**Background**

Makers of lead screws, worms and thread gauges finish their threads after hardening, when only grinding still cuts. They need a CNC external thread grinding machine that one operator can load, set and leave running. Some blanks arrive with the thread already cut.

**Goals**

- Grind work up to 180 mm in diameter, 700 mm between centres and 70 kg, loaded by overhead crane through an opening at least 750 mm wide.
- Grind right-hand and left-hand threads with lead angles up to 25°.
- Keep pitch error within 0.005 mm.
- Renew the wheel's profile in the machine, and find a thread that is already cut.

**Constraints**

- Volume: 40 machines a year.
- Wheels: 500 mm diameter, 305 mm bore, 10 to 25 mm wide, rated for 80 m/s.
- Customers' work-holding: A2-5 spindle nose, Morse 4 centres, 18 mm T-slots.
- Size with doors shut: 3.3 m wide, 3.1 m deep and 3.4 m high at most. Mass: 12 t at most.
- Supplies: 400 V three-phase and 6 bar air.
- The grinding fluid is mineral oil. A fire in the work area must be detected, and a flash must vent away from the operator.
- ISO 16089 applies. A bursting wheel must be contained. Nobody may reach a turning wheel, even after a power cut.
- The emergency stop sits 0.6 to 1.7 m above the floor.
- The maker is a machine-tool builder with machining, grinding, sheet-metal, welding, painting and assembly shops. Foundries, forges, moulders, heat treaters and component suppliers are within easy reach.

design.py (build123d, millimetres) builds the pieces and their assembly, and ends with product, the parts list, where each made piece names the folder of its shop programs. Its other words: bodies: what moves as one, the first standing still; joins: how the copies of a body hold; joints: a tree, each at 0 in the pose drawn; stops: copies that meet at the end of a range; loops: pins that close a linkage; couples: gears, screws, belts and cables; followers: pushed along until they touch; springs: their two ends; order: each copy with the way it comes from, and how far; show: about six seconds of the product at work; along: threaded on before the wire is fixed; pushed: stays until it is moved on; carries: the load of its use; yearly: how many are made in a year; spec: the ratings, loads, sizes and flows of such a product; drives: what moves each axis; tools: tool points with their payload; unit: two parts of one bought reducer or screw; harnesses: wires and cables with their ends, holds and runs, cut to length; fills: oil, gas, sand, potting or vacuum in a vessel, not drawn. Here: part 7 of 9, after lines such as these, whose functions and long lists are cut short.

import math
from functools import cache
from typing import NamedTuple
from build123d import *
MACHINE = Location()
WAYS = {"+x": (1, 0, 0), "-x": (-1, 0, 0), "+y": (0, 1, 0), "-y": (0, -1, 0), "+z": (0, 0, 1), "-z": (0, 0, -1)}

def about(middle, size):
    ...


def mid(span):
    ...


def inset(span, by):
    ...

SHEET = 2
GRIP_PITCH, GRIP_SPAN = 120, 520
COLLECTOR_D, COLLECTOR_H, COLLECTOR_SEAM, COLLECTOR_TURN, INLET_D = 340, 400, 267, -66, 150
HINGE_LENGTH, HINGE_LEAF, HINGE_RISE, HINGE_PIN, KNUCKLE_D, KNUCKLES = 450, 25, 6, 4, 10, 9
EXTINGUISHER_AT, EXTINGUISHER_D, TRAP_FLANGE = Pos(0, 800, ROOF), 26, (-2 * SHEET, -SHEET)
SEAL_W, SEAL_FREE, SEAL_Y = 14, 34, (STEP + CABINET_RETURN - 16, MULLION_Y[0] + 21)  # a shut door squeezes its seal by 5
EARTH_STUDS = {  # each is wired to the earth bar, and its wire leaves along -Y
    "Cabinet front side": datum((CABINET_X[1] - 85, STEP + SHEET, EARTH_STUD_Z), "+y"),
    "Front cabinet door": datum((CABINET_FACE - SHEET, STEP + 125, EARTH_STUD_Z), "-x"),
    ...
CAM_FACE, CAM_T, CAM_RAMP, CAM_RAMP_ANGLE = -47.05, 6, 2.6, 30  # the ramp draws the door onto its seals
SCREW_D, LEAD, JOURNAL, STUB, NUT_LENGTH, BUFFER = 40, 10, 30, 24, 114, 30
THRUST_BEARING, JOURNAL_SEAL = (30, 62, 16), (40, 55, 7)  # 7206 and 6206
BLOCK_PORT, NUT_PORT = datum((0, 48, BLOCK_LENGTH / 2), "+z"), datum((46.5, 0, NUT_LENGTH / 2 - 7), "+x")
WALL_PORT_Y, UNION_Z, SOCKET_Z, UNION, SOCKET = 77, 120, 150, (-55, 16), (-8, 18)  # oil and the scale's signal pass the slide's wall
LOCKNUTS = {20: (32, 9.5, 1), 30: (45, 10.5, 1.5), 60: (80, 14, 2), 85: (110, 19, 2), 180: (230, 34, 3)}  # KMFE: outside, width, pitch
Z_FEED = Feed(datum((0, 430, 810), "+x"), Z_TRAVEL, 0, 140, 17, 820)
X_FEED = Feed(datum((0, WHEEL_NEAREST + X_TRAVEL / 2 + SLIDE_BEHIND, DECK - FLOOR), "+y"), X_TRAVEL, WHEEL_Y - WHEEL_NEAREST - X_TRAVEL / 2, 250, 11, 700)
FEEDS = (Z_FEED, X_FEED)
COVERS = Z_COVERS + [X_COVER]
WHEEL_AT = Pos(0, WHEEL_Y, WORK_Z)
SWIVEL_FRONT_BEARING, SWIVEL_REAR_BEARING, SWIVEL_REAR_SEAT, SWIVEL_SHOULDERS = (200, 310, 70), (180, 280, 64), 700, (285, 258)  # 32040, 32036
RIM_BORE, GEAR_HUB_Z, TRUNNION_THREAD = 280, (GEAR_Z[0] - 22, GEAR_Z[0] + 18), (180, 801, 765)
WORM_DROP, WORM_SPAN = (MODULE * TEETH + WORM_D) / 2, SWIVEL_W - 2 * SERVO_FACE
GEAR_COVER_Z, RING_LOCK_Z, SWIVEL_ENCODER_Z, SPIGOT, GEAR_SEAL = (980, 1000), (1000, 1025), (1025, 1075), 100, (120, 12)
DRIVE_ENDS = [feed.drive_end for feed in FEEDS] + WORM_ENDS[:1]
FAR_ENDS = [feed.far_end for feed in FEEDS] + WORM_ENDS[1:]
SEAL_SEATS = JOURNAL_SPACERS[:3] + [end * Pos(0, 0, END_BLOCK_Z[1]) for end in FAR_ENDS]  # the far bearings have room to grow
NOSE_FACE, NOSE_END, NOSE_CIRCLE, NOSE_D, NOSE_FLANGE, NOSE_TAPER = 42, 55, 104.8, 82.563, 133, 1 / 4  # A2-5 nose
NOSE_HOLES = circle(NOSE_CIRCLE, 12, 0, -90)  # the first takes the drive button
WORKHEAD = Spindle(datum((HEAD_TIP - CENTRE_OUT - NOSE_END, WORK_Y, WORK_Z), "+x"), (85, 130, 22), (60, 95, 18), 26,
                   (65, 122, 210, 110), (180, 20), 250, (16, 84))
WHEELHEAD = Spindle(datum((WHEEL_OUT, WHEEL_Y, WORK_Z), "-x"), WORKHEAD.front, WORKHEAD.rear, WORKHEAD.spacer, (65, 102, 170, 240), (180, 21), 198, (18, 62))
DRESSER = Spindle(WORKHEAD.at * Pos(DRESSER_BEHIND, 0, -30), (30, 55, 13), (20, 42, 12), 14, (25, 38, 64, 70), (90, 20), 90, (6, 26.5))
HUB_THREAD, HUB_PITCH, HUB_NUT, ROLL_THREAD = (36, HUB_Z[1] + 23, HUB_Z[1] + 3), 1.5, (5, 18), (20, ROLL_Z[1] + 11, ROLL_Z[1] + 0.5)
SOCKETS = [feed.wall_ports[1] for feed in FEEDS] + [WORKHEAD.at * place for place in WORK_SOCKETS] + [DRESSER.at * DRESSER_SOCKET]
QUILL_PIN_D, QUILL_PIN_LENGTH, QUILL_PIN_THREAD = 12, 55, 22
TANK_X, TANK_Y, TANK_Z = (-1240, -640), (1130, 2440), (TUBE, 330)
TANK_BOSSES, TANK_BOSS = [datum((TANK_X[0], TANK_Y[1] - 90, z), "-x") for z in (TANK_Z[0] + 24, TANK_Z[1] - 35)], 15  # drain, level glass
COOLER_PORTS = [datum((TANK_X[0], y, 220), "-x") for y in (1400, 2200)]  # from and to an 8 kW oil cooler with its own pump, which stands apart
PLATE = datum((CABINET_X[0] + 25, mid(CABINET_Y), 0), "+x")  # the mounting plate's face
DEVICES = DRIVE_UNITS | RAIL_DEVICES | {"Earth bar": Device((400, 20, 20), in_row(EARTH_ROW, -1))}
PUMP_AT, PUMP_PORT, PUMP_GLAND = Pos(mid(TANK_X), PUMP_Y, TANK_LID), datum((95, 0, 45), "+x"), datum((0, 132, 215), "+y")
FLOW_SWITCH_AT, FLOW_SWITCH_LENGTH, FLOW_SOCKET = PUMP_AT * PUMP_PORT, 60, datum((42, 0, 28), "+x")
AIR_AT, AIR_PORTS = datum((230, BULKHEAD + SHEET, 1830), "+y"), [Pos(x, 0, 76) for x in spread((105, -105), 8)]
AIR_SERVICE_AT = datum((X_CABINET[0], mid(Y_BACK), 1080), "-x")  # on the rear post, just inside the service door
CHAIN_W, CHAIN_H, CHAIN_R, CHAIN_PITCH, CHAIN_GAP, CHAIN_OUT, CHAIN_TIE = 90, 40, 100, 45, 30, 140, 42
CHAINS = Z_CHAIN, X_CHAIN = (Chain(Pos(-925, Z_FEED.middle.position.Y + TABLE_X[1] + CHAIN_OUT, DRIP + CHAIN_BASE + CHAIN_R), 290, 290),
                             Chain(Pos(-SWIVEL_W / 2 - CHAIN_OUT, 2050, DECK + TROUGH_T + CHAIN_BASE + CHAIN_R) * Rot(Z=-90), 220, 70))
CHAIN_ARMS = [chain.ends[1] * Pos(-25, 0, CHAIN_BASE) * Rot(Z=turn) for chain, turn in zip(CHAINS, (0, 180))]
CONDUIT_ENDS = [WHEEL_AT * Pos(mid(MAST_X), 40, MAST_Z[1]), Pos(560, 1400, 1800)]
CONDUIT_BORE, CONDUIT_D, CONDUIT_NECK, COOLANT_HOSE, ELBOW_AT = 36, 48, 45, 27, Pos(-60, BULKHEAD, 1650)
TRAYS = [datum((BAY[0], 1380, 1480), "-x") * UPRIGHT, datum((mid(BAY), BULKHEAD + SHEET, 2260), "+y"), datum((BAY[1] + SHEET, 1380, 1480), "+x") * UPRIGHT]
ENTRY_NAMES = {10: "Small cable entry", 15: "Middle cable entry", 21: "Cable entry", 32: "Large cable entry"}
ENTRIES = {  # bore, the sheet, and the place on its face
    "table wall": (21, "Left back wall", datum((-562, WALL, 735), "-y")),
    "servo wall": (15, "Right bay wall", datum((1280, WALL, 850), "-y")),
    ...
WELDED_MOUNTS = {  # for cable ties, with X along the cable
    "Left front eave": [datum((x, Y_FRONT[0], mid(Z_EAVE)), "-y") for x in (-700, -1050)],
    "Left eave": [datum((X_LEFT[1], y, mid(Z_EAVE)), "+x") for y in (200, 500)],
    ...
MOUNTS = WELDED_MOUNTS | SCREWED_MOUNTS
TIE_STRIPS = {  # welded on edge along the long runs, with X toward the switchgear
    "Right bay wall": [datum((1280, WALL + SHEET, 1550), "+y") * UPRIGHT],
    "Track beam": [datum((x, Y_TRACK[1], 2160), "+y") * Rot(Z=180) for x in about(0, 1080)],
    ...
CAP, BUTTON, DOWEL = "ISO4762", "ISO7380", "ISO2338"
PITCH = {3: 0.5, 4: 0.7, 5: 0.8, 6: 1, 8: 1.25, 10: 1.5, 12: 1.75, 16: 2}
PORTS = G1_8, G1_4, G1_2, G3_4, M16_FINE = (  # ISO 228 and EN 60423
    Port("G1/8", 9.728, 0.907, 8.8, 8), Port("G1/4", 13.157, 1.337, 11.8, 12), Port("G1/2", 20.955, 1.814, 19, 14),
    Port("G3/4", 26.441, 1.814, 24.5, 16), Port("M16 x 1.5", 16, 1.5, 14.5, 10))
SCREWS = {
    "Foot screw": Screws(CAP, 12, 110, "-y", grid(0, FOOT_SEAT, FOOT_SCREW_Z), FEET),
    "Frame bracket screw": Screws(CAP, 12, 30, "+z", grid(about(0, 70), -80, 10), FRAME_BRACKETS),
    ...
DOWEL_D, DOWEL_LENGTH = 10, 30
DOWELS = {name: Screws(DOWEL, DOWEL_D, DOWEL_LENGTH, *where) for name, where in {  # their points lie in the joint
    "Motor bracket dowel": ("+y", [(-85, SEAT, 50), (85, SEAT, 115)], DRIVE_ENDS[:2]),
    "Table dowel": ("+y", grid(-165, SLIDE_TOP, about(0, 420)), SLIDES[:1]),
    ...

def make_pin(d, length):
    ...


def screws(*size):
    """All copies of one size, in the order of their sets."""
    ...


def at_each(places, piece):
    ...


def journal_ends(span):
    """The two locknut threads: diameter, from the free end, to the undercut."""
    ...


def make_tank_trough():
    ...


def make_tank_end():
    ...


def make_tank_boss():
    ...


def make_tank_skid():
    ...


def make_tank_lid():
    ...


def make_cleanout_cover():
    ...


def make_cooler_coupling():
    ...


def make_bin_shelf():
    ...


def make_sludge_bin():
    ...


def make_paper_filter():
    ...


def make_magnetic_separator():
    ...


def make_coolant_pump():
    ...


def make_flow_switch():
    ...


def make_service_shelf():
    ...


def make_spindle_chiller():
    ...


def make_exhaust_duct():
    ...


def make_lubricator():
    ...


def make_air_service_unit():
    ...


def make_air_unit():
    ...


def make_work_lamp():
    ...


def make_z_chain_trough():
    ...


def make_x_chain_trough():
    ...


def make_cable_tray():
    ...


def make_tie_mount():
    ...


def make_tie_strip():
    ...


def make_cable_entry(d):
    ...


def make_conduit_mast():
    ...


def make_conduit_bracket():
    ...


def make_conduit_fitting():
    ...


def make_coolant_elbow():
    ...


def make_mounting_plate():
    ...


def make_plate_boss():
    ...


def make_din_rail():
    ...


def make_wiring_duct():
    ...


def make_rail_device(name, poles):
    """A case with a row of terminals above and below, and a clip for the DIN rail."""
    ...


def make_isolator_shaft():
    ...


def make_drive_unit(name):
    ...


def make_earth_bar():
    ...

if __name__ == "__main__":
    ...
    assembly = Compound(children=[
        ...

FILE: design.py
        make_z_chain_trough(),  # Z chain trough-1
        X_CHAIN.at * make_x_chain_trough(),  # X chain trough-1
        *at_each(TRAYS, make_cable_tray()),  # Cable tray
        *at_each(sum(MOUNTS.values(), []), make_tie_mount()),  # Tie mount
        *at_each(sum(TIE_STRIPS.values(), []), make_tie_strip()),  # Tie strip
        *at_each([place for d, _, place in ENTRIES.values() if d == 10], make_cable_entry(10)),  # Small cable entry
        *at_each([place for d, _, place in ENTRIES.values() if d == 15], make_cable_entry(15)),  # Middle cable entry
        *at_each([place for d, _, place in ENTRIES.values() if d == 21], make_cable_entry(21)),  # Cable entry
        *at_each([place for d, _, place in ENTRIES.values() if d == 32], make_cable_entry(32)),  # Large cable entry
        WHEEL_AT * make_conduit_mast(),  # Conduit mast-1
        CONDUIT_ENDS[1] * make_conduit_bracket(),  # Conduit bracket-1
        *at_each(CONDUIT_ENDS, make_conduit_fitting()),  # Conduit fitting
        ELBOW_AT * make_coolant_elbow(),  # Coolant elbow-1
        make_tank_trough(),  # Tank trough-1
        *at_each([Pos(0, y, 0) for y in inset(TANK_Y, 1.5)], make_tank_end()),  # Tank end
        *at_each([Pos(x, mid(TANK_Y), 0) for x in inset(TANK_X, 60)], make_tank_skid()),  # Tank skid
        *at_each(TANK_BOSSES + COOLER_PORTS, make_tank_boss()),  # Tank boss
        make_tank_lid(),  # Tank lid-1
        make_cleanout_cover(),  # Cleanout cover-1
        *at_each([place * Pos(0, 0, TANK_BOSS) for place in COOLER_PORTS], make_cooler_coupling()),  # Cooler coupling
        make_bin_shelf(),  # Bin shelf-1
        make_sludge_bin(),  # Sludge bin-1
        make_paper_filter(),  # Paper filter-1
        make_magnetic_separator(),  # Magnetic separator-1
        PUMP_AT * make_coolant_pump(),  # Coolant pump-1
        FLOW_SWITCH_AT * make_flow_switch(),  # Flow switch-1
        make_service_shelf(),  # Service shelf-1
        make_spindle_chiller(),  # Spindle chiller-1
        make_exhaust_duct(),  # Exhaust duct-1
        make_lubricator(),  # Lubricator-1
        AIR_SERVICE_AT * make_air_service_unit(),  # Air service unit-1
        AIR_AT * make_air_unit(),  # Air unit-1
        make_work_lamp(),  # Work lamp-1
        PLATE * make_mounting_plate(),  # Mounting plate-1
        *at_each([place * Pos(0, 0, -23) for place in SCREWS["Mounting plate screw"].placed()], make_plate_boss()),  # Plate boss
        *at_each(SCREWS["DIN rail screw"].datums, make_din_rail()),  # DIN rail
        *at_each(SCREWS["Wiring duct screw"].datums, make_wiring_duct()),  # Wiring duct
        *at_each(DEVICES["Isolator"].places, make_rail_device("Isolator", 3)),  # Isolator
        *at_each(DEVICES["Power block"].places, make_rail_device("Power block", 6)),  # Power block
        *at_each(DEVICES["Main breaker"].places, make_rail_device("Main breaker", 3)),  # Main breaker
        *at_each(DEVICES["Breaker"].places, make_rail_device("Breaker", 3)),  # Breaker
        *at_each(DEVICES["Line contactor"].places, make_rail_device("Line contactor", 3)),  # Line contactor
        *at_each(DEVICES["Motor starter"].places, make_rail_device("Motor starter", 4)),  # Motor starter
        *at_each(DEVICES["Power supply"].places, make_rail_device("Power supply", 4)),  # Power supply
        *at_each(DEVICES["Safety relay"].places, make_rail_device("Safety relay", 16)),  # Safety relay
        *at_each(DEVICES["Signal module"].places, make_rail_device("Signal module", 36)),  # Signal module
        *at_each(DEVICES["Terminal strip"].places, make_rail_device("Terminal strip", 60)),  # Terminal strip
        *at_each(DEVICES["Isolator"].places, make_isolator_shaft()),  # Isolator shaft
        *at_each(DEVICES["Line filter"].places, make_drive_unit("Line filter")),  # Line filter
        *at_each(DEVICES["Line module"].places, make_drive_unit("Line module")),  # Line module
        *at_each(DEVICES["Wheel drive"].places, make_drive_unit("Wheel drive")),  # Wheel drive
        *at_each(DEVICES["Axis drive"].places, make_drive_unit("Axis drive")),  # Axis drive
        *at_each(DEVICES["Dresser drive"].places, make_drive_unit("Dresser drive")),  # Dresser drive
        *at_each(DEVICES["Balancing module"].places, make_drive_unit("Balancing module")),  # Balancing module
        *at_each(DEVICES["Earth bar"].places, make_earth_bar()),  # Earth bar
        *at_each([place * Pos(0, 0, -DOWEL_LENGTH / 2) for pins in DOWELS.values() for place in pins.placed()], make_pin(DOWEL_D, DOWEL_LENGTH)),  # Dowel
        *screws(BUTTON, 4, 10),  # Button screw M4x10
        *screws(BUTTON, 5, 10),  # Button screw M5x10
        *screws(BUTTON, 6, 12),  # Button screw M6x12
        *screws(BUTTON, 8, 16),  # Button screw M8x16
        *screws(CAP, 4, 6),  # Cap screw M4x6
        *screws(CAP, 5, 20),  # Cap screw M5x20
        *screws(CAP, 5, 45),  # Cap screw M5x45
        *screws(CAP, 6, 16),  # Cap screw M6x16
        *screws(CAP, 6, 25),  # Cap screw M6x25
        *screws(CAP, 6, 60),  # Cap screw M6x60
        *screws(CAP, 8, 16),  # Cap screw M8x16
        *screws(CAP, 8, 25),  # Cap screw M8x25
        *screws(CAP, 8, 35),  # Cap screw M8x35
        *screws(CAP, 10, 35),  # Cap screw M10x35
        *screws(CAP, 10, 45),  # Cap screw M10x45
        *screws(CAP, 12, 30),  # Cap screw M12x30
        *screws(CAP, 12, 40),  # Cap screw M12x40
        *screws(CAP, 12, 60),  # Cap screw M12x60
        *screws(CAP, 12, 110),  # Cap screw M12x110
        *screws(CAP, 16, 60),  # Cap screw M16x60
    ])


# ---------------------------------------------------------------- Product: pieces
def made(material, finish, threads=()):
    return {"material": material, "finish": finish} | ({"threads": list(threads)} if threads else {})


def bought(name, kg, finish, material="steel", threads=()):
    return {"bought": name, "grams": round(1000 * kg)} | made(material, finish, threads)


def thread(d, start, end, pitch=None, male=False):
    return {"male": male, "d": d, "pitch": pitch or PITCH[d], "from": list(start), "to": list(end)}


def point(place, x=0, y=0, z=0):
    return [round(v, 3) for v in (place * Pos(x, y, z)).position]


def heading(place, way="+z"):
    return [round(v, 6) for v in (place * Pos(WAYS[way])).position - place.position]


def tapped(name, grip):
    """The threads of a bought unit that take this set of screws, beyond the grip."""
    d, length = SCREWS[name].d, SCREWS[name].length
    return [thread(d, point(place, z=-grip), point(place, z=-length - 0.5)) for place in SCREWS[name].local()]


WHITE_SHEET, GREY_SHEET, DARK_SHEET = (made("steel DC01", f"{colour} paint") for colour in ("#ececec", "#a9abac", "#363c41"))
FRAME_STEEL, DARK_STEEL = made("mild steel S235", "#a9abac paint"), made("mild steel S235", "#363c41 paint")
DARK_IRON, GREY_IRON = made("cast iron GJL-300", "#2c3034 paint"), made("cast iron GJL-300", "#5d6266 paint")
BLACK_STEEL, BRIGHT_STEEL = made("steel C45", "blackened steel"), made("steel C45", "steel")
STAINLESS, RUBBER = made("stainless steel 304", "stainless steel"), made("rubber NBR", "black rubber")
LEFT_HAND = {"left": True}  # the wheel's drag tightens its nut
COLLECTOR = "centrifugal oil mist collector with motor, 400 V 0.75 kW, 800 m3/h"
TOWER = "signal tower 40, three tiers, 24 V"
TRACK = "roller slide 28, track 2000 with three-roller runners"
CNC = "CNC panel unit 19 in with screen and keyboard, 24 V 60 W"
MCP = "machine control panel 19 in with two override switches, 24 V"
STOP = "emergency stop switch 22, latching, 2 NC"
LOCK = "quarter-turn cabinet lock with cam"
HINGE = f"weld-on continuous hinge {2 * HINGE_LEAF} x {HINGE_LENGTH}, pin {HINGE_PIN}"
LATCH = "weld-on quarter-turn latch for a square key 7, with detent spring"
GUARD_LOCK = "guard lock with solenoid bolt, coded, spring-locked, power to release, holds 2000 N, 24 V 8 W"
ISOLATOR = "main switch with extension shaft, 3 poles, 400 V 100 A, with rail clip"
SAFETY_RELAY = "modular safety relay 24 V for stop button and guard locks, 8 s off-delay, standstill module for motor voltages to 690 V, with rail clip"
DOOR_COUPLING = "door coupling handle for a main switch, lockable"
ENERGY_CHAIN = f"energy chain {CHAIN_H - 8} x {CHAIN_W - 16}, radius {CHAIN_R}, filled from outside, with end brackets"
GUIDE = "linear roller guide 45, preloaded"
BALL_SCREW = f"ground ball screw {SCREW_D} x {LEAD} with preloaded nut, thread {Z_FEED.thread} long for Z and {X_FEED.thread} for X"
SCALE = "sealed absolute optical scale with reading head, 5 V"
SERVO = "servo motor 130, 400 V 2.3 kW, 15 N m, 1500 rpm, absolute encoder"
BRAKED_SERVO = "servo motor 130 with brake, 400 V 2.3 kW, 15 N m, 1500 rpm, absolute encoder"
WORK_MOTOR = "built-in torque motor 210 x 110, rotor on an oil-release sleeve, 400 V, 70 N m"
WHEEL_MOTOR = "built-in spindle motor 170 x 240 with cooling jacket and thermistor, rotor on an oil-release sleeve with balancing rings, 400 V 15 kW, 62 N m"

DRESSER_MOTOR = "built-in spindle motor 64 x 70, 400 V 0.75 kW, 6000 rpm"
SWIVEL_ENCODER, WORK_ENCODER = (f"absolute angle encoder, hollow shaft {d} with clamp ring, 5 V" for d in (SPIGOT, 50))
PROBE_CYLINDER = "air cylinder 20 x 100 as a slide table: preloaded crossed-roller guide, hardened stop, repeats to 0.005, two reed switches"


def bearing(name, size, share):
    """One ring, with its share of the bearing's mass."""
    d, outside, width = size
    return bought(f"{name} {d} x {outside} x {width}", share * 4.4e-6 * (outside ** 2 - d ** 2) * width, "steel")


def locknut(d):
    outside, width, pitch = LOCKNUTS[d]
    return bought(f"locknut KMFE{d // 5} M{d}x{pitch} with locking screw", 5.8e-6 * (outside ** 2 - d ** 2) * width, "blackened steel",
                  threads=[thread(d, (0, 0, 0), (0, 0, width), pitch)])


def shaft_thread(d, start, end, pitch=None):
    return thread(d, (0, 0, start), (0, 0, end), pitch or LOCKNUTS[d][2], True)


def journal_threads(span):
    return [shaft_thread(*end) for end in journal_ends(span)]


def oil_thread(place):
    return [thread(6, point(place), point(place, z=-7))]


def plug_thread(size, length):
    return [shaft_thread(size.d, 0, -length, size.pitch)]


def spindle_shaft_spec(s, *nose):
    return made("nitriding steel 31CrMoV9", "steel", [*[shaft_thread(*end) for end in s.threads], *nose])


PIECES = {
    "Corner post": FRAME_STEEL,
    "Rear post": FRAME_STEEL,
    "Front waist rail": FRAME_STEEL,
    "Left waist rail": FRAME_STEEL,
    "Tank lintel": FRAME_STEEL,
    "Service post": FRAME_STEEL,
    "Rear waist rail": FRAME_STEEL,
    "Right waist rail": FRAME_STEEL,
    "Step waist rail": FRAME_STEEL,
    "Cabinet waist rail": FRAME_STEEL,
    "Console rail": FRAME_STEEL,
    "Sill rail": FRAME_STEEL,
    "Left front eave": FRAME_STEEL,
    "Right front eave": FRAME_STEEL,
    "Left eave": FRAME_STEEL,
    "Right eave": FRAME_STEEL,
    "Track beam": FRAME_STEEL,
    "Hoist lug": FRAME_STEEL,
    "Wall beam": FRAME_STEEL,
    "Side top rail": FRAME_STEEL,
    "Cross top rail": FRAME_STEEL,
    "Middle post": FRAME_STEEL,
    "Jamb rail": FRAME_STEEL,
    "Console stub": FRAME_STEEL,
    "Frame bracket": DARK_STEEL,
    "Cabinet bracket": DARK_STEEL,
    "Bracket gusset": DARK_STEEL,
    "Left back wall": GREY_SHEET,
    "Wall cover": GREY_SHEET,
    "Wall cover frame": FRAME_STEEL,
    "Left bay wall": GREY_SHEET,
    "Right bay wall": GREY_SHEET,
    "Bulkhead": GREY_SHEET,
    "Bulkhead wiper": RUBBER,
    "Front splash sheet": GREY_SHEET,
    "Left splash sheet": GREY_SHEET,
    "Right splash sheet": GREY_SHEET,
    "Drip strip": GREY_SHEET,
    "Corner seal": RUBBER,
    "Door pocket wall": GREY_SHEET,
    "Panel seal": bought("self-adhesive sponge strip NBR 4 x 20", 0.02, "black rubber", "foam"),
    "Upper wall": WHITE_SHEET,
    "Front skirt": DARK_SHEET,
    "Console skirt": DARK_SHEET,
    "Plinth strap": FRAME_STEEL,
    "Cabinet plinth": DARK_SHEET,
    "Left skirt": DARK_SHEET,
    "Rear skirt": DARK_SHEET,
    "Blue strip": made("steel DC01", "#1c68b4 paint"),
    "Apron": WHITE_SHEET,
    "Front panel": WHITE_SHEET,
    "Status bezel": made("acrylic", "black plastic"),
    "Status light": bought("LED status bar 24 V 8 W, 684 long", 0.3, "#58e03c plastic", "PC"),
    "Left panel": WHITE_SHEET,
    "Filter panel": WHITE_SHEET,
    "Pump panel": WHITE_SHEET,
    "Left rear panel": WHITE_SHEET,
    "Right rear panel": WHITE_SHEET,
    "Service door": WHITE_SHEET,
    "Fixed hinge leaf": bought(HINGE, 0.31, "#ececec paint"),
    "Moving hinge leaf": bought(HINGE, 0.25, "#ececec paint"),
    "Door latch": bought(LATCH, 0.08, "zinc steel"),
    "Latch tongue": bought(LATCH, 0.02, "zinc steel"),
    "Hatch frame": WHITE_SHEET,
    "Hatch seat": WHITE_SHEET,
    "Hatch gasket": RUBBER,
    "Hatch": WHITE_SHEET,
    "Hatch grip": bought("bow handle 120, tapped M6", 0.15, "chrome", threads=[thread(6, (0, y, 0), (0, y, 11)) for y in about(0, GRIP_PITCH)]),
    "Left roof": WHITE_SHEET,
    "Roof rib": WHITE_SHEET,
    "Relief flap": WHITE_SHEET,
    "Extinguisher nozzle": bought("weld-in CO2 extinguishing nozzle G1/2", 0.19, "steel"),
    "Flame detector": bought("optical flame detector with swivel stud M8, IP67, 24 V 1 W", 0.2, "#c0281e paint", "aluminium",
                             [thread(8, (0, 0, 0), (0, 0, 8), male=True)]),
    "Flame trap": bought(f"flame arrester {INLET_D} for oil mist, knitted stainless mesh", 1.6, "stainless steel"),
    "Bay roof": WHITE_SHEET,
    "Drain nipple": bought("weld-in nipple for hose 10", 0.05, "steel"),
    "Rear roof": WHITE_SHEET,
    "Suction box": WHITE_SHEET,
    "Suction box end": WHITE_SHEET,
    "Mist collector": bought(COLLECTOR, 12, "#e6e6e6 paint", threads=tapped("Collector screw", -TRAP_FLANGE[0])),
    "Collector motor": bought(COLLECTOR, 9, "#8a8d90 paint"),
    "Collector drum": bought(COLLECTOR, 3, "aluminium", "aluminium"),
    "Cable duct": WHITE_SHEET,
    "Junction box": WHITE_SHEET,
    "Junction lid": WHITE_SHEET,
    "Tower base": bought(TOWER, 0.25, "chrome", "aluminium"),
    "Green tier": bought(TOWER, 0.05, "#35b586 plastic", "PC"),
    "Amber tier": bought(TOWER, 0.05, "#d9954a plastic", "PC"),
    "Red tier": bought(TOWER, 0.05, "#c8503c plastic", "PC"),
    "Tower cap": bought(TOWER, 0.03, "chrome", "ABS"),
    "Left door leaf": DARK_SHEET,
    "Right door leaf": DARK_SHEET,
    "Door face": made("acrylic", "#1767b8 plastic"),
    "Door frame": made("steel DC01", "#101113 paint"),
    "Door seal": bought("self-adhesive sponge strip NBR 3 x 20", 0.03, "black rubber", "foam"),
    "Door band": STAINLESS,
    "Window gasket": bought("window gasket ring NBR, Z section, 302 x 466", 0.1, "black rubber", "rubber NBR"),
    "Window pane": made("PC", "clear"),
    "Window surround": DARK_STEEL,
    "Window retainer": DARK_SHEET,
    "Handle bar": made("aluminium 6061-T6", "aluminium"),
    "Handle post": made("aluminium 6061-T6", "black paint"),
    "Door track": bought(TRACK, 2, "zinc steel"),
    "Door runner": bought(TRACK, 0.12, "zinc steel", threads=tapped("Runner screw", SHEET)),
    "Door buffer": made("acetal (POM)", "black plastic"),
    "Guard lock": bought(GUARD_LOCK, 0.5, "#c0281e paint", "aluminium"),
    "Lock bolt": bought(GUARD_LOCK, 0.04, "stainless steel"),
    "Lock key": bought("coded bolt keeper for guard lock", 0.15, "zinc steel", threads=tapped("Lock key screw", SHEET)),
    "Console front": WHITE_SHEET,
    "Console corner": WHITE_SHEET,
    "Right panel": WHITE_SHEET,
    "Console roof": WHITE_SHEET,
    "Console floor": WHITE_SHEET,
    "Niche liner": made("steel DC01", "#101113 paint"),
    "Upper trim": made("ABS", "#2b2c2e plastic"),
    "Lower trim": made("ABS", "#2b2c2e plastic"),
    "Console pivot": BLACK_STEEL,
    "Console bush": made("acetal (POM)", "black plastic"),
    "Wave washer": bought("wave washer 41 x 48 x 0.4", 0.002, "steel", "spring steel") | {"flexible": True},
    "Console box": made("steel DC01", "#4a4b4d paint"),
    "Console pocket": made("steel DC01", "#4a94d6 paint"),
    "Console back": made("steel DC01", "#4a4b4d paint"),
    "CNC panel": bought(CNC, 4.5, "#3c3f42 plastic", "aluminium", tapped("CNC panel screw", SHEET)),
    "CNC screen": bought(CNC, 0.3, "#cfe6f5 plastic", "glass"),
    "CNC keypad": bought(CNC, 0.2, "white plastic", "PC"),
    "Machine panel": bought(MCP, 1.2, "#2c2f30 plastic", "aluminium", tapped("Machine panel screw", SHEET)),
    "Machine keypad": bought(MCP, 0.2, "white plastic", "PC"),
    "Green key": bought(MCP, 0.003, "#4fb88a plastic", "PC"),
    "Red key": bought(MCP, 0.003, "#c8323a plastic", "PC"),
    "Amber key": bought(MCP, 0.003, "#e0a020 plastic", "PC"),
    "Override knob": bought(MCP, 0.02, "#55585a plastic", "ABS"),
    "Stop collar": bought(STOP, 0.06, "#f2d51c plastic", "PA6", [thread(22, (0, 0, -30), (0, 0, -55), 1.5, True)]),
    "Stop button": bought(STOP, 0.02, "#c8202a plastic", "PA6"),
    "Cabinet back": WHITE_SHEET,
    "Cabinet front side": WHITE_SHEET,
    "Cabinet rear side": WHITE_SHEET,
    "Cabinet top": WHITE_SHEET,
    "Cabinet floor": WHITE_SHEET,
    "Cabinet mullion": WHITE_SHEET,
    "Cabinet seal": bought(f"self-adhesive hollow sponge profile NBR {SEAL_W} x {SEAL_FREE}, joined to a frame", 0.5, "black rubber", "foam"),
    "Earth stud": bought("earthing weld stud M6 with contact disc, toothed washer and nut", 0.015, "copper"),
    "Front cabinet door": WHITE_SHEET,
    "Rear cabinet door": WHITE_SHEET,
    "Door lap strip": made("steel DC01", "#101113 paint"),
    "Cabinet door pin": BRIGHT_STEEL,
    "Door pin washer": made("acetal (POM)", "black plastic"),
    "Cabinet lock": bought(LOCK, 0.08, "#505254 paint", "zinc", [thread(22, (0, 0, 0), (0, 0, -47), 1.5, True)]),
    "Lock barrel": bought(LOCK, 0.04, "zinc steel", "zinc", tapped("Lock cam screw", CAM_T)),
    "Lock nut": bought("thin nut M22x1.5", 0.01, "zinc steel", threads=[thread(22, (0, 0, 0), (0, 0, 5), 1.5)]),
    "Lock cam": made("mild steel S235", "zinc steel"),
    "Isolator": bought(ISOLATOR, 0.4, "dark grey plastic", "PA6"),
    "Isolator shaft": bought(ISOLATOR, 0.12, "zinc steel"),
    "Isolator bezel": bought(DOOR_COUPLING, 0.3, "dark grey plastic", "PA6", tapped("Isolator screw", SHEET)),
    "Isolator handle": bought(DOOR_COUPLING, 0.08, "black plastic", "PA6"),
    "Cabinet cooler": bought("roof heat exchanger for cabinets, 400 V, 60 W/K", 9, "#ececec paint", threads=tapped("Cooler screw", 3)),
    "Foot base": DARK_IRON,
    "Foot wedge": DARK_IRON,
    "Foot pad": DARK_IRON,
    "Foot nut": {"bought": "ISO4032 M12", "finish": "blackened steel"},
    "Bed": DARK_IRON,
    "Z rail": bought(GUIDE, 18, "steel"),
    "X rail": bought(GUIDE, 11.4, "steel"),
    "Guide block": bought(GUIDE, 3.2, "steel", threads=tapped("Guide block screw", 42) + oil_thread(BLOCK_PORT)),
    "Z ball screw": bought(BALL_SCREW, 11, "steel", threads=journal_threads(Z_FEED.thread)),
    "X ball screw": bought(BALL_SCREW, 5.6, "steel", threads=journal_threads(X_FEED.thread)),
    "Ball nut": bought(BALL_SCREW, 1.9, "steel", threads=oil_thread(NUT_PORT)),
    "Nut bracket": BLACK_STEEL,
    "Axis buffer": bought("polyurethane buffer ring 62 x 44 x 26", 0.05, "#d9a521 plastic", "rubber PU"),
    "Motor bracket": GREY_IRON,
    "End block": BLACK_STEEL,
    "Thrust inner ring": bearing("angular contact bearing 7206", THRUST_BEARING, 0.25),
    "Thrust outer ring": bearing("angular contact bearing 7206", THRUST_BEARING, 0.75),
    "Support inner ring": bearing("ball bearing 6206", THRUST_BEARING, 0.25),
    "Support outer ring": bearing("ball bearing 6206", THRUST_BEARING, 0.75),
    "Journal locknut": locknut(JOURNAL),
    "Journal spacer": BRIGHT_STEEL,
    "Bearing cap": BLACK_STEEL,
    "Thrust cap": BLACK_STEEL,
    "Cap gasket": RUBBER,
    "Journal seal": bought("shaft seal NBR 40 x 55 x 7", 0.012, "black rubber", "rubber NBR"),
    "Coupling": bought("disc coupling 56 x 70 with clamp hubs, bores 24, 45 N m", 0.45, "aluminium", "aluminium"),
    "Feed servo": bought(SERVO, 10, "black paint", "aluminium"),
    "Feed servo shaft": bought(SERVO, 3, "steel"),
    "Swivel servo": bought(BRAKED_SERVO, 12, "black paint", "aluminium"),
    "Swivel servo shaft": bought(BRAKED_SERVO, 3, "steel"),
    "Z scale": bought(SCALE, 2.2, "aluminium", "aluminium"),
    "X scale": bought(SCALE, 1.1, "aluminium", "aluminium"),
    "Reading head": bought(SCALE, 0.15, "dark grey paint", "aluminium", tapped("Reader screw", 13)),
    "Reader post": made("aluminium 6061-T6", "aluminium"),
    "Saddle": GREY_IRON,
    "Wheel slide": GREY_IRON,
    "Z apron": STAINLESS,
    "X apron": STAINLESS,
    "Oil distributor": bought("piston distributor, five outlets of 0.1 cm3, for tube 4", 0.16, "brass", "aluminium"),
    "Oil fitting": bought("compression fitting M6, tube 4", 0.005, "brass", "brass", [shaft_thread(6, 0, -6, PITCH[6])]),
    "Tube clip": bought("tube clip 4 with grooved drive stud 3.5", 0.002, "zinc steel"),
    "Table": made("cast iron GJL-300", "cast iron"),
    "Z cover fixed box": STAINLESS,
    "X cover fixed box": STAINLESS,
    "Z cover small box": STAINLESS,
    "Z cover middle box": STAINLESS,
    "Z cover large box": STAINLESS,
    "X cover large box": STAINLESS,
    "Z cover slide box": STAINLESS,
    "X cover slide box": STAINLESS,
    "Z small wiper": bought("way wiper PU 16 with moulded corners, 790 long", 0.06, "#8c2f2a plastic", "TPU"),
    "Z middle wiper": bought("way wiper PU 16 with moulded corners, 810 long", 0.06, "#8c2f2a plastic", "TPU"),
    "Z large wiper": bought("way wiper PU 16 with moulded corners, 830 long", 0.06, "#8c2f2a plastic", "TPU"),
    "Z slide wiper": bought("way wiper PU 16 with moulded corners, 850 long", 0.06, "#8c2f2a plastic", "TPU"),
    "Cover glide": bought("edge glide profile PA6 for sheet 1.5, 200 long", 0.009, "black plastic", "PA6"),
    "X large wiper": bought("way wiper PU 16 with moulded corners, 1050 long", 0.08, "#8c2f2a plastic", "TPU"),
    "X slide wiper": bought("way wiper PU 16 with moulded corners, 1070 long", 0.08, "#8c2f2a plastic", "TPU"),
    "Cover pivot block": STAINLESS,
    "Cover pivot post": STAINLESS,
    "End link": STAINLESS,
    "Middle link": STAINLESS,
    "Link rivet": bought("shoulder rivet 5.5 x 6, A2", 0.003, "stainless steel") | {"set": True},
    "Link screw": bought("shoulder screw DIN 923 M4 x 6, A2", 0.003, "stainless steel", threads=[thread(4, (0, 0, 0), (0, 0, 5.5), male=True)]),
    "Swivel housing": GREY_IRON,
    "Trunnion": made("alloy steel 42CrMo4", "steel", [shaft_thread(*TRUNNION_THREAD)]),
    "Swivel front inner ring": bearing("taper roller bearing 32040", SWIVEL_FRONT_BEARING, 0.25),
    "Swivel front outer ring": bearing("taper roller bearing 32040", SWIVEL_FRONT_BEARING, 0.75),
    "Swivel rear inner ring": bearing("taper roller bearing 32036", SWIVEL_REAR_BEARING, 0.25),
    "Swivel rear outer ring": bearing("taper roller bearing 32036", SWIVEL_REAR_BEARING, 0.75),
    "Trunnion locknut": locknut(180),
    "Swivel face seal": bought("V-ring seal NBR 340", 0.4, "black rubber", "rubber NBR"),
    "Swivel frame": made("cast iron GJL-300", "#26282b paint"),
    "Worm": made("case-hardening steel 16MnCr5", "steel", journal_threads(WORM_SPAN)),
    "Worm wheel": made("bronze CuAl10", "bronze"),  # the wheelhead's standing 445 N m press its flanks with 125 N/mm2, the servo's peak with 280
    "Gear hub": BRIGHT_STEEL,
    "Worm cover": BLACK_STEEL,
    "Gear cover": made("mild steel S235", "#5d6266 paint"),
    "Cover cord": bought("round cord NBR 4, vulcanised endless, 1850 long", 0.03, "black rubber", "rubber NBR"),
    "Drain plug": bought("magnetic drain plug G1/2 with seal", 0.07, "zinc steel", threads=plug_thread(G1_2, 12)),
    "Sight glass": bought("oil sight glass G1/2 with seal", 0.025, "aluminium", "aluminium", plug_thread(G1_2, 12)),
    "Breather": bought("filler plug G1/2 with breather", 0.03, "#c0281e plastic", "PA6", plug_thread(G1_2, 12)),
    "Gear seal": bought("shaft seal NBR 100 x 120 x 12", 0.06, "black rubber", "rubber NBR"),
    "Ring lock": bought("spring-set rotary clamp, shaft 100, 600 N m, released by 6 bar", 8, "steel", threads=tapped("Swivel encoder screw", 10)),
    "Swivel encoder": bought(SWIVEL_ENCODER, 2, "aluminium", "aluminium"),
    "Swivel encoder hub": bought(SWIVEL_ENCODER, 0.8, "steel"),
    "Spindle front inner ring": bearing("spindle bearing 7017", WORKHEAD.front, 0.25),
    "Spindle front outer ring": bearing("spindle bearing 7017", WORKHEAD.front, 0.75),
    "Spindle rear inner ring": bearing("spindle bearing 7012", WORKHEAD.rear, 0.25),
    "Spindle rear outer ring": bearing("spindle bearing 7012", WORKHEAD.rear, 0.75),
    "Dresser front inner ring": bearing("spindle bearing 7006", DRESSER.front, 0.25),
    "Dresser front outer ring": bearing("spindle bearing 7006", DRESSER.front, 0.75),
    "Dresser rear inner ring": bearing("spindle bearing 7004", DRESSER.rear, 0.25),
    "Dresser rear outer ring": bearing("spindle bearing 7004", DRESSER.rear, 0.75),
    "Spindle inner spacer": made("bearing steel 100Cr6", "steel"),
    "Dresser inner spacer": made("bearing steel 100Cr6", "steel"),
    "Spindle outer spacer": made("bearing steel 100Cr6", "steel"),
    "Dresser outer spacer": made("bearing steel 100Cr6", "steel"),
    "Spindle front locknut": locknut(WHEELHEAD.front[0]),
    "Spindle rear locknut": locknut(WORKHEAD.rear[0]),
    "Dresser locknut": locknut(DRESSER.rear[0]),
    "Work stator": bought(WORK_MOTOR, 13, "copper"),
    "Work rotor": bought(WORK_MOTOR, 6, "steel"),
    "Wheel stator": bought(WHEEL_MOTOR, 19, "copper"),
    "Wheel rotor": bought(WHEEL_MOTOR, 9, "steel"),
    "Jacket O-ring": bought("O-ring 164 x 3 FKM", 0.007, "black rubber", "rubber FKM"),
    "Dresser stator": bought(DRESSER_MOTOR, 0.8, "copper"),
    "Dresser rotor": bought(DRESSER_MOTOR, 0.3, "steel"),
    "Workhead housing": made("cast iron GJL-300", "#26282b paint"),
    "Work spindle": spindle_shaft_spec(WORKHEAD, *[thread(10, (x, y, NOSE_FACE), (x, y, 22)) for x, y, _ in NOSE_HOLES[1:]]),
    "Drive button": BRIGHT_STEEL,
    "Workhead cap": BLACK_STEEL,
    "Workhead carrier": BLACK_STEEL,
    "Workhead cover": made("aluminium 6061-T6", "black paint"),
    "Work encoder": bought(WORK_ENCODER, 1, "aluminium", "aluminium"),
    "Work encoder hub": bought(WORK_ENCODER, 0.3, "steel"),
    "Centre": made("bearing steel 100Cr6", "steel"),
    "Driver plate": BLACK_STEEL,
    "Driver fork": BLACK_STEEL,
    "Dog": BLACK_STEEL,
    "Workpiece": bought("hardened screw blank 40 x 12, thread pre-cut", 2.8, "steel") | {"prop": True},
    "Tailstock body": GREY_IRON,
    "Quill": made("nitriding steel 31CrMoV9", "steel"),
    "Quill wiper": bought("rod wiper NBR 70 x 80 x 7 in a steel case", 0.03, "black rubber", "rubber NBR"),
    "Oil nipple": bought("lubricating nipple DIN 71412 A M6", 0.003, "zinc steel", threads=[shaft_thread(6, 0, -5.5, PITCH[6])]),
    "Quill pin": bought("slotted shank screw DIN 427 M12 x 55, class 8.8", 0.045, "steel", threads=[shaft_thread(QUILL_PIN_D, QUILL_PIN_THREAD, 0, PITCH[QUILL_PIN_D])]),
    "Quill spring": made("spring steel", "steel"),
    "Tailstock cap": BLACK_STEEL,
    "Quill lever": BLACK_STEEL,
    "Lever knob": bought("ball knob 40 with stud M6 x 14", 0.045, "black plastic", "bakelite", [shaft_thread(6, 0, -14, PITCH[6])]),
    "Quill clamp": bought("adjustable clamping lever 78, stud M10 x 32 with brass tip", 0.14, "black paint", threads=[shaft_thread(10, 3, 32, PITCH[10])]),
    "Lever pivot": bought("shoulder screw ISO 7379 16 x 11, M12", 0.06, "blackened steel", threads=[thread(12, (0, 0, 0), (0, 0, -18), male=True)]),
    "Clamp bar": BLACK_STEEL,
    "Dresser housing": made("cast iron GJL-300", "#26282b paint"),
    "Dresser shaft": spindle_shaft_spec(DRESSER, shaft_thread(*ROLL_THREAD)),
    "Dresser cap": BLACK_STEEL,
    "Dresser carrier": BLACK_STEEL,
    "Dresser cover": BLACK_STEEL,
    "Diamond roll": bought("diamond dressing roll 100 x 30, bore 25", 0.6, "#b9b39a paint"),
    "Wheel sleeve": BLACK_STEEL,
    "Wheel spindle": spindle_shaft_spec(WHEELHEAD, shaft_thread(*HUB_THREAD, HUB_PITCH) | LEFT_HAND),
    "Wheel spindle cap": BLACK_STEEL,
    "Wheel carrier": BLACK_STEEL,
    "Wheel spindle cover": BLACK_STEEL,
    "Spindle socket": bought("heavy-duty socket size 10, 6 x 40 A and 12 signal contacts", 0.3, "#a9abac paint", "aluminium"),
    "Wheel hub": BLACK_STEEL,
    "Hub key": bought("parallel key DIN 6885 A 10 x 8 x 32", 0.019, "steel"),
    "Wheel flange": BLACK_STEEL,
    "Grinding wheel": bought("vitrified alumina wheel 500 x 20 x 305 with a blotter on each side, 80 m/s", 5.2, "#d98c62 paint", "ceramic"),
    "Hub nut": made("steel C45", "blackened steel", [thread(HUB_THREAD[0], (0, 0, 0), (0, 0, HUB_NUT[1]), HUB_PITCH) | LEFT_HAND]),
    "Balancer": bought("flange-mounted balancing head, contactless, 800 g cm", 2.2, "aluminium", "aluminium"),
    "Balancer sender": bought("inductive sender with speed pick-up for a balancing head, 24 V", 0.25, "black plastic", "aluminium"),
    "Vibration sensor": bought("piezo vibration sensor with stud M6, IP67", 0.03, "stainless steel", threads=[shaft_thread(6, 0, -6, PITCH[6])]),
    "Guard back": made("structural steel S355", "#d8d8cf paint"),
    "Guard foot": made("structural steel S355", "#d8d8cf paint"),
    "Guard rim": made("structural steel S355", "#d8d8cf paint"),
    "Guard post": made("structural steel S355", "#d8d8cf paint"),
    "Guard cover": made("structural steel S355", "#d8d8cf paint"),
    "Coolant manifold": made("brass C360", "brass"),
    "Coolant pipe": made("copper", "copper"),
    "Probe cylinder": bought(PROBE_CYLINDER, 1.1, "aluminium", "aluminium"),
    "Probe carriage": bought(PROBE_CYLINDER, 0.9, "steel", threads=[thread(8, (0, 0, 200), (0, 0, 188), male=True)]),
    "Touch probe": bought("touch probe 25 with stylus 50, 24 V", 0.1, "steel", threads=[thread(8, (0, 0, 200), (0, 0, 187))]),
    "Coolant fitting": bought("hose fitting G3/4, hose 19", 0.16, "zinc steel", threads=plug_thread(G3_4, 13)),
    "Water fitting": bought("push-in fitting G1/4 with face seal, long, tube 12", 0.035, "chrome", "brass", plug_thread(G1_4, 9)),
    "Air fitting": bought("push-in fitting G1/8, tube 6", 0.01, "chrome", "brass", plug_thread(G1_8, 6)),
    "Round socket": bought("M17 panel socket with thread M16 x 1.5, IP67", 0.03, "chrome", "brass", plug_thread(M16_FINE, -SOCKET[0])),
    "Oil union": bought("bulkhead union G1/8, tube 4, 71 long", 0.03, "brass", "brass", plug_thread(G1_8, 6)),
    "Z energy chain": bought(ENERGY_CHAIN, 0.9, "black plastic", "PA6"),
    "X energy chain": bought(ENERGY_CHAIN, 0.6, "black plastic", "PA6"),
    "Chain end": bought(ENERGY_CHAIN, 0.05, "black plastic", "PA6"),
    "Chain arm": DARK_STEEL,
    "Z chain trough": STAINLESS,
    "X chain trough": made("galvanised steel DX51D", "zinc steel"),
    "Cable tray": GREY_SHEET,
    "Tie strip": FRAME_STEEL,
    "Tie mount": bought("steel cable tie mount, to weld or for M5", 0.005, "steel"),
    **{name: bought(f"split cable entry with sealing insert, bundle to {d}", d / 1000, "black rubber", "rubber NBR") for d, name in ENTRY_NAMES.items()},
    "Conduit mast": DARK_STEEL,
    "Conduit bracket": FRAME_STEEL,
    "Conduit fitting": bought(f"split flange fitting for corrugated conduit {CONDUIT_BORE}", 0.07, "black plastic", "PA6"),
    "Coolant elbow": bought("weld-in bulkhead elbow for hose 19", 0.3, "zinc steel"),
    "Dowel": {"bought": f"{DOWEL} {DOWEL_D}x{DOWEL_LENGTH}"},
    "Tank trough": DARK_STEEL,
    "Tank end": DARK_STEEL,
    "Tank skid": DARK_STEEL,
    "Tank boss": DARK_STEEL,
    "Tank lid": DARK_STEEL,
    "Cleanout cover": DARK_STEEL,
    "Cooler coupling": bought("self-sealing hose connector G1/2", 0.3, "zinc steel", threads=plug_thread(G1_2, 13)),
    "Bin shelf": DARK_STEEL,
    "Sludge bin": bought("waste bin 12 l for the paper band filter", 1, "#363c41 plastic", "PP"),
    "Paper filter": bought("paper band filter 100 l/min with float switch, 400 V 90 W", 48, "#5d6266 paint", threads=tapped("Separator screw", 4)),
    "Magnetic separator": bought("magnetic drum separator 100 l/min, 400 V 60 W", 42, "#5d6266 paint"),
    "Coolant pump": bought("immersion pump 100 l/min at 4 bar, G3/4, 400 V 1.1 kW", 24, "#2f5d9a paint",
                           threads=[thread(G3_4.d, point(PUMP_PORT), point(PUMP_PORT, z=-20), G3_4.pitch)]),
    "Flow switch": bought("in-line flow switch G3/4 for oil, set to 60 l/min, 24 V", 0.35, "brass", "brass",
                          plug_thread(G3_4, 13) + [thread(G3_4.d, (0, 0, FLOW_SWITCH_LENGTH), (0, 0, FLOW_SWITCH_LENGTH - G3_4.depth), G3_4.pitch)]),
    "Service shelf": DARK_STEEL,
    "Spindle chiller": bought("spindle water chiller 2 kW with pump and tank, 400 V 1.2 kW", 62, "#d8d8cf paint", threads=tapped("Exhaust duct screw", SHEET)),
    "Exhaust duct": bought("ventilation duct 250 x 200 with end cap and saddle collar, galvanised", 7, "zinc steel"),
    "Lubricator": bought("way oil pump 2 l with timer and level switch, 15 bar, 24 V 30 W", 3, "#d9c98a plastic", "PA6"),
    "Air service unit": bought("air service unit G1/4: lockable hand dump valve, filter, membrane dryer, regulator with gauge", 1.9, "#a9abac paint", "aluminium"),
    "Air unit": bought("air valve block G1/4: 3/2 main valve, purge throttles, two 5/2 valves, 24 V", 2.4, "#a9abac paint",
                       "aluminium", tapped("Air unit screw", SHEET)),
    "Work lamp": bought("LED machine lamp IP67, 24 V 20 W", 0.9, "white plastic", "PC"),
    "Mounting plate": made("galvanised steel DX51D", "zinc steel"),
    "Plate boss": made("mild steel S235", "#ececec paint"),
    "DIN rail": bought("DIN rail 35 x 7.5, 1100 long", 0.36, "zinc steel"),
    "Wiring duct": bought("slotted wiring duct 60 x 80, 1100 long", 0.7, "grey plastic", "PVC"),
    "Power block": bought("power distribution block, 4 poles, 35 mm2, 125 A, with rail clip", 0.4, "grey plastic", "PA6"),
    "Main breaker": bought("circuit breaker D63, 3 poles, 400 V 63 A, with rail clip", 0.45, "white plastic", "PA6"),
    "Breaker": bought("circuit breaker D10, 3 poles, 400 V 10 A, with rail clip", 0.36, "white plastic", "PA6"),
    "Line contactor": bought("contactor 3 poles 80 A, coil 24 V, with rail clip", 1.1, "dark grey plastic", "PA6"),
    "Motor starter": bought("motor starter with overload relay, 400 V 4 A, coil 24 V, with rail clip", 0.6, "grey plastic", "PA6"),
    "Power supply": bought("power supply 400 V to 24 V 20 A, with rail clip", 1.2, "aluminium", "aluminium"),
    "Safety relay": bought(SAFETY_RELAY, 0.6, "#f2d51c plastic", "PA6"),
    "Signal module": bought("module of 72 inputs and 48 outputs, 24 V, with rail clip", 0.9, "dark grey plastic", "PA6"),
    "Terminal strip": bought("strip of 60 spring terminals 4 mm2, six of them fused, with rail clips", 0.6, "grey plastic", "PA6"),
    "Line filter": bought("line filter with reactor, 400 V 36 kW", 22, "#a9abac paint"),
    "Line module": bought("regenerative line module, 400 V 36 kW", 11, "#3c3f42 paint"),
    "Wheel drive": bought("spindle drive module 45 A with safe torque off", 8, "#3c3f42 paint"),
    "Axis drive": bought("servo drive module 18 A with safe torque off", 5, "#3c3f42 paint"),
    "Dresser drive": bought("spindle drive module 3 A with safe torque off", 4, "#3c3f42 paint"),
    "Balancing module": bought("control module for a balancing head, 24 V 20 W", 2, "#a9abac paint"),
    "Earth bar": bought("earth terminal bar 400 long, 20 ways of 35 mm2", 1.25, "copper", "copper"),
}
PIECES |= {name: {"folder": name.lower().replace(" ", "_")} | piece for name, piece in PIECES.items() if "bought" not in piece}
PIECES |= {s.piece: {"bought": f"{s.kind} M{s.d}x{s.length}", "finish": "blackened steel"} for s in SCREWS.values()}

# ---------------------------------------------------------------- Product: order of assembly, which also gives each copy its body and its joins
BODIES, JOINS = {"bed": []}, []
COVER_NAMES = ("left cover", "right cover", "cross cover")
BOX_NAMES = ("fixed", "small", "middle", "large", "slide")
BOLTS = ("left bolt", "right bolt")


def of(name, *numbers):
    return [f"{name}-{n}" for n in numbers]


def every(name, count):
    return of(name, *range(1, count + 1))


def listed(copies):
    """A piece's name alone stands for its first copy."""
    return [c if c[-1].isdigit() or c[0] == "@" else c + "-1" for c in ([copies] if isinstance(copies, str) else copies)]


def put(copies, way="+z", travel=100, body="bed", at=MACHINE, **joins):
    """One step. A join names one mate for all the copies, or one for each."""
    copies = listed(copies)
    BODIES.setdefault(body, []).extend(c for c in copies if c[0] != "@")
    for kind, mates in joins.items():
        mates = listed(mates)
        JOINS.extend([copies[k % len(copies)], mates[k % len(mates)], kind] for k in range(max(len(copies), len(mates))))
    return [{"put": copies, "from": heading(at, way), "travel": travel}]


def screw_copies(name):
    earlier = list(SCREWS.values())[:list(SCREWS).index(name)]
    first = 1 + sum(len(s.points) * len(s.datums) for s in earlier if s.piece == SCREWS[name].piece)
    return of(SCREWS[name].piece, *range(first, first + len(SCREWS[name].placed())))


def then(steps, *moves):
    """The last step's way out goes on by these moves."""
    *before, last = steps
    return before + [{"put": last["put"], "path": [[last["travel"] * v for v in last["from"]], *map(list, moves)]} if moves else last]


def screw_in(name, body="bed", part=0, parts=1, singly=False, clear_by=None, sunk=0):
    """Steps for a set of screws, or for one of its equal parts; where room is short, they go in singly or round a corner."""
    places, copies, ways = SCREWS[name].placed(), screw_copies(name), {}
    share = len(places) // parts
    for k in range(part * share, (part + 1) * share):
        ways.setdefault(k if singly else tuple(heading(places[k])), []).append(k)
    steps = [put([copies[k] for k in ks], "+z", SCREWS[name].length + sunk + 2, body, places[ks[0]]) for ks in ways.values()]
    return [(then(step, clear_by) if clear_by else step)[0] for step in steps]


def dowel_in(name, seat, body="bed", part=0):
    """Presses a pair of dowels into the piece that seats them."""
    first = 1 + 2 * part + sum(len(DOWELS[earlier].placed()) for earlier in list(DOWELS)[:list(DOWELS).index(name)])
    return put(of("Dowel", first, first + 1), "+z", DOWEL_LENGTH, body, DOWELS[name].placed()[2 * part], press=seat)


def aside(name, way, travel, steps, at=MACHINE):
    return [{"group": name, "steps": steps}] + put("@" + name, way, travel, at=at)


def together(fixed, moving, bodies, way, travel, at=MACHINE):
    """The two parts of a bought unit, which go on two bodies."""
    steps = put(fixed, way, travel, bodies[0], at)
    steps[0]["put"] += put(moving, way, travel, bodies[1], at)[0]["put"]
    return steps


def carried_by(host, name, places):
    """The copies of a tie mount or tie strip on this host, each with its place."""
    first = 1 + sum(len(places[earlier]) for earlier in list(places)[:list(places).index(host)])
    return [(f"{name}-{n}", place) for n, place in enumerate(places[host], first)]


def fit_mounts(host, body="bed"):
    welded = {"weld": host} if host in WELDED_MOUNTS else {}
    steps = [put(copy, "+z", 15, body, place, **welded)[0] for copy, place in carried_by(host, "Tie mount", MOUNTS)]
    return steps if welded else steps + screw_in(host + " mount screw", body)


def weld_strips(*hosts):
    return [put(copy, "+z", 15, at=place, weld=host)[0] for host in hosts for copy, place in carried_by(host, "Tie strip", TIE_STRIPS)]


def entry_copy(name):
    d = ENTRIES[name][0]
    return f"{ENTRY_NAMES[d]}-{[key for key, entry in ENTRIES.items() if entry[0] == d].index(name) + 1}"


def fit_entries(*hosts):
    return [put(entry_copy(name), "+z", 15, at=place, press=host)[0] for name, (_, host, place) in ENTRIES.items() if host in hosts]


def earth_stud(host):
    return f"Earth stud-{list(EARTH_STUDS).index(host) + 1}"


def weld_earth_stud(host, body="bed"):
    return put(earth_stud(host), "+z", 80, body, EARTH_STUDS[host], weld=host)


def fit_socket(n, body):
    return put(f"Round socket-{n}", "+z", 15, body, SOCKETS[n - 1])


def fit_chain(k, body):
    axis, sideways = "ZX"[k], (-900, 0, 0)
    return (then(put(axis + " chain trough", "+z", 145), sideways) + screw_in(axis + " trough screw")
            + then(together([axis + " energy chain", f"Chain end-{2 * k + 1}"], f"Chain end-{2 * k + 2}", ("bed", body), "+z", 145), sideways)
            + [then([step], (0, 0, 135), sideways)[0] for step in screw_in("Chain end screw", "bed", 2 * k, 4, singly=True)]
            + then(put(f"Chain arm-{k + 1}", "+y", 12, body, CHAIN_ARMS[k]), sideways) + screw_in("Chain arm screw", body, k, 2)
            + screw_in("Chain end screw", body, 2 * k + 1, 4, singly=True))


def fit_bearing(name, n, shaft, bodies, way, travel, at):
    JOINS.append([f"{name} inner ring-{n}", shaft + "-1", "press"])
    return together(f"{name} outer ring-{n}", f"{name} inner ring-{n}", bodies, way, travel, at)


def fit_journals(k, shaft, servo, bodies):
    """Bearings, caps, locknuts, coupling and servo of the Z screw (k = 0), the X screw (1) or the worm (2); a screw's bracket slides over its pair."""
    (fixed, moving), drive_end, steps = bodies, DRIVE_ENDS[k], []
    for n in (2 * k + 1, 2 * k + 2):
        steps += fit_bearing("Thrust", n, shaft, bodies, "+z", 180, drive_end)
    steps += fit_bearing("Support", k + 1, shaft, bodies, "+z", 180, FAR_ENDS[k])
    if shaft == "Worm":
        steps += put("Cap gasket", "+z", 160, fixed, drive_end)
    for n in (k + 1, k + 4):
        end = SEAL_SEATS[n - 1]
        cap, fixing = (f"Motor bracket-{n}", ("Thrust cap screw", fixed, k, 2)) if n < 3 else (f"Bearing cap-{n - 2}", ("Bearing cap screw", fixed, n - 3, 4))
        steps += (put(f"Journal spacer-{n}", "+z", 160, moving, end)
                  + aside(f"sealed cap {n}", "+z", 160, put(cap, body=fixed) + put(f"Journal seal-{n}", "-z", 60, fixed, end, press=cap), end)
                  + screw_in(*fixing) + put(f"Journal locknut-{n}", "+z", 160, moving, end))
    case, rotor = servo
    return (steps + put(f"Coupling-{k + 1}", "+z", 110, moving, drive_end, clamp=[shaft, rotor])
            + together(case, rotor, bodies, "+z", 70, drive_end) + screw_in("Servo screw", fixed, k, 3))


def fit_axis(k, axis, slide, body):
    feed, n, turning = FEEDS[k], k + 1, axis.lower() + " screw"
    at = feed.middle
    steps = put(every(axis + " rail", 2)) + screw_in(axis + " rail screw")
    steps += put(of("Guide block", 4 * k + 1, 4 * k + 3), "-z", 640, body, at) + put(of("Guide block", 4 * k + 2, 4 * k + 4), "+z", 640, body, at)
    steps += dowel_in("Motor bracket dowel", "Bed", part=k) + aside(turning, "+z", 200, (
        together(f"Ball nut-{n}", axis + " ball screw", (body, turning), "+z", 100)
        + put(f"Nut bracket-{n}", "-z", 700, body, at) + screw_in("Ball nut screw", body, k, 2)
        + put(f"Axis buffer-{n}", "+z", 140, at=at, press=f"Thrust cap-{n}") + put(f"Thrust cap-{n}", "+z", 140, at=at)
        + put(f"Axis buffer-{n + 2}", "-z", 100, at=at, press=f"End block-{n}") + put(f"End block-{n}", "-z", 100, at=at)
        + fit_journals(k, axis + " ball screw", (f"Feed servo-{n}", f"Feed servo shaft-{n}"), ("bed", turning))))
    steps += screw_in("Motor bracket screw", "bed", k, 2) + screw_in("End block screw", "bed", k, 2)
    steps += then(together(axis + " scale", f"Reading head-{n}", ("bed", body), "-x", 30, at), (0, 0, 200))
    steps += screw_in(axis + " scale screw") + put(f"Reader post-{n}", body=body) + screw_in("Reader screw", body, k, 2, sunk=7, singly=True, clear_by=(0, 0, 150))
    for fitting, place in enumerate(feed.oil_ports, 5 * k + 1):
        steps += put(f"Oil fitting-{fitting}", "+z", 10, body, place)
    steps += aside(body + " plate", "+z", 100, (
        put(slide, body=body) + put(f"Oil distributor-{n}", "-z", body=body) + screw_in("Distributor screw", body, k, 2)
        + put(f"Oil union-{n}", "+x", 60, body, at) + fit_socket(n, body)
        + put(of("Tube clip", *range(6 * k + 1, 6 * k + 7)), "-z", body=body, press=slide)))
    for name in ("Guide block screw", "Nut bracket screw", "Reader post screw"):
        steps += screw_in(name, body, k, 2)
    for apron, place in enumerate(feed.aprons, 1):
        steps += then(put(f"{axis} apron-{apron}", "+z", 22, body, place), (0, 0, 300))
    return steps + screw_in(axis + " apron screw", body)


def cover_box(c, k):
    return f"{'ZZX'[c]} cover {BOX_NAMES[k if k > COVERS[c].first else 0]} box-{c % 2 + 1}"


def cover_body(c, k):
    return {COVERS[c].first: "bed", 4: ("table", "table", "wheel slide")[c]}.get(k, f"{COVER_NAMES[c]} {k}")


def cover_link(c, k, layer):
    return f"{COVER_NAMES[c]} {('upper', 'lower')[layer]} link {k}"

def fit_cover(c):
    """Nested and linked on the bench, and lowered as one."""
    steps, axis, cover = [], "ZZX"[c], COVERS[c]
    for k, pivot in zip(cover.boxes, of("Cover pivot block", *range(4 * c + 1, 4 * c + 1 + cover.laps)) + of("Cover pivot post", c + 1)):
        box, body, glide = cover_box(c, k), cover_body(c, k), 6 * c + 2 * (k - cover.first)
        wiper = put(f"{axis} {BOX_NAMES[k]} wiper-{c % 2 + 1}", "-z", 240, body, glue=box) if k > cover.first else []
        glides = put(of("Cover glide", glide - 1, glide), "-z", 20, body, glue=box) if cover.first < k < 4 else []
        steps += aside(f"{COVER_NAMES[c]} box {k}", "+z", 260, put(box, body=body) + put(pivot, "-z", 240, body, weld=box) + wiper + glides)
    links, scissors, middles = {}, [], iter(of("Middle link", *range(6 * c + 1, 6 * c + 7)))
    for layer in (0, 1):
        for k in cover.boxes:
            links[k, layer] = next(middles) if cover.first < k < 4 else f"End link-{4 * c + 2 * layer + 1 + (k == 4)}"
            scissors += put(links[k, layer], "-z", 20, cover_link(c, k, layer))
    for n, (upper, _) in enumerate(cover.knees, 8 * c + 1):
        scissors += put(f"Link rivet-{n}", "-z", 14, cover_link(c, upper, 0), stake=links[upper, 0])
    steps += aside(COVER_NAMES[c] + " scissors", "-z", 200, scissors)
    for n, k in enumerate(cover.boxes, 5 * c + 1):
        steps += put(f"Link screw-{n}", "-z", 14, cover_body(c, k))
    return aside(COVER_NAMES[c], "+z", 260, steps) + screw_in("Cover end screw", "bed", c, 3) + screw_in("Cover lap screw", cover_body(c, 4), c, 3)


def build_spindle(s, kit, n, bodies, shaft, housing, cap, motor, carrier, cap_screws):
    """The shaft gets its front bearings and rotor and is balanced; then the housing goes over it. n counts the spindles that share the kit."""
    (fixed, moving), at, nut = bodies, s.at, "Journal locknut-7" if s is DRESSER else f"{kit} front locknut-{n}"
    way, stator = ("-z", 560), put(motor + " stator", "-z", 560, fixed, at, press=housing)
    if s is WHEELHEAD:
        rings = [put(f"Jacket O-ring-{k}", end, 30, fixed, at)[0] for k, end in ((2, "-z"), (1, "-z"), (3, "+z"), (4, "+z"))]
        stator = aside("sealed stator", *way, stator + rings, at)
    return (put(shaft, body=moving) + put(cap, *way, fixed, at) + fit_bearing(kit + " front", 2 * n - 1, shaft, bodies, *way, at)
            + put(f"{kit} inner spacer-{n}", *way, moving, at) + put(f"{kit} outer spacer-{n}", *way, fixed, at)
            + fit_bearing(kit + " front", 2 * n, shaft, bodies, *way, at) + put(nut, *way, moving, at)
            + put(motor + " rotor", *way, moving, at, press=shaft)
            + aside(f"{housing.lower()} with stator", *way, put(housing, body=fixed) + stator, at) + screw_in(cap_screws, fixed) + put(carrier, *way, fixed, at)
            + fit_bearing(kit + " rear", 2 * n - 1, shaft, bodies, *way, at) + fit_bearing(kit + " rear", 2 * n, shaft, bodies, *way, at)
            + put("Dresser locknut" if s is DRESSER else f"{kit} rear locknut-{n}", *way, moving, at))
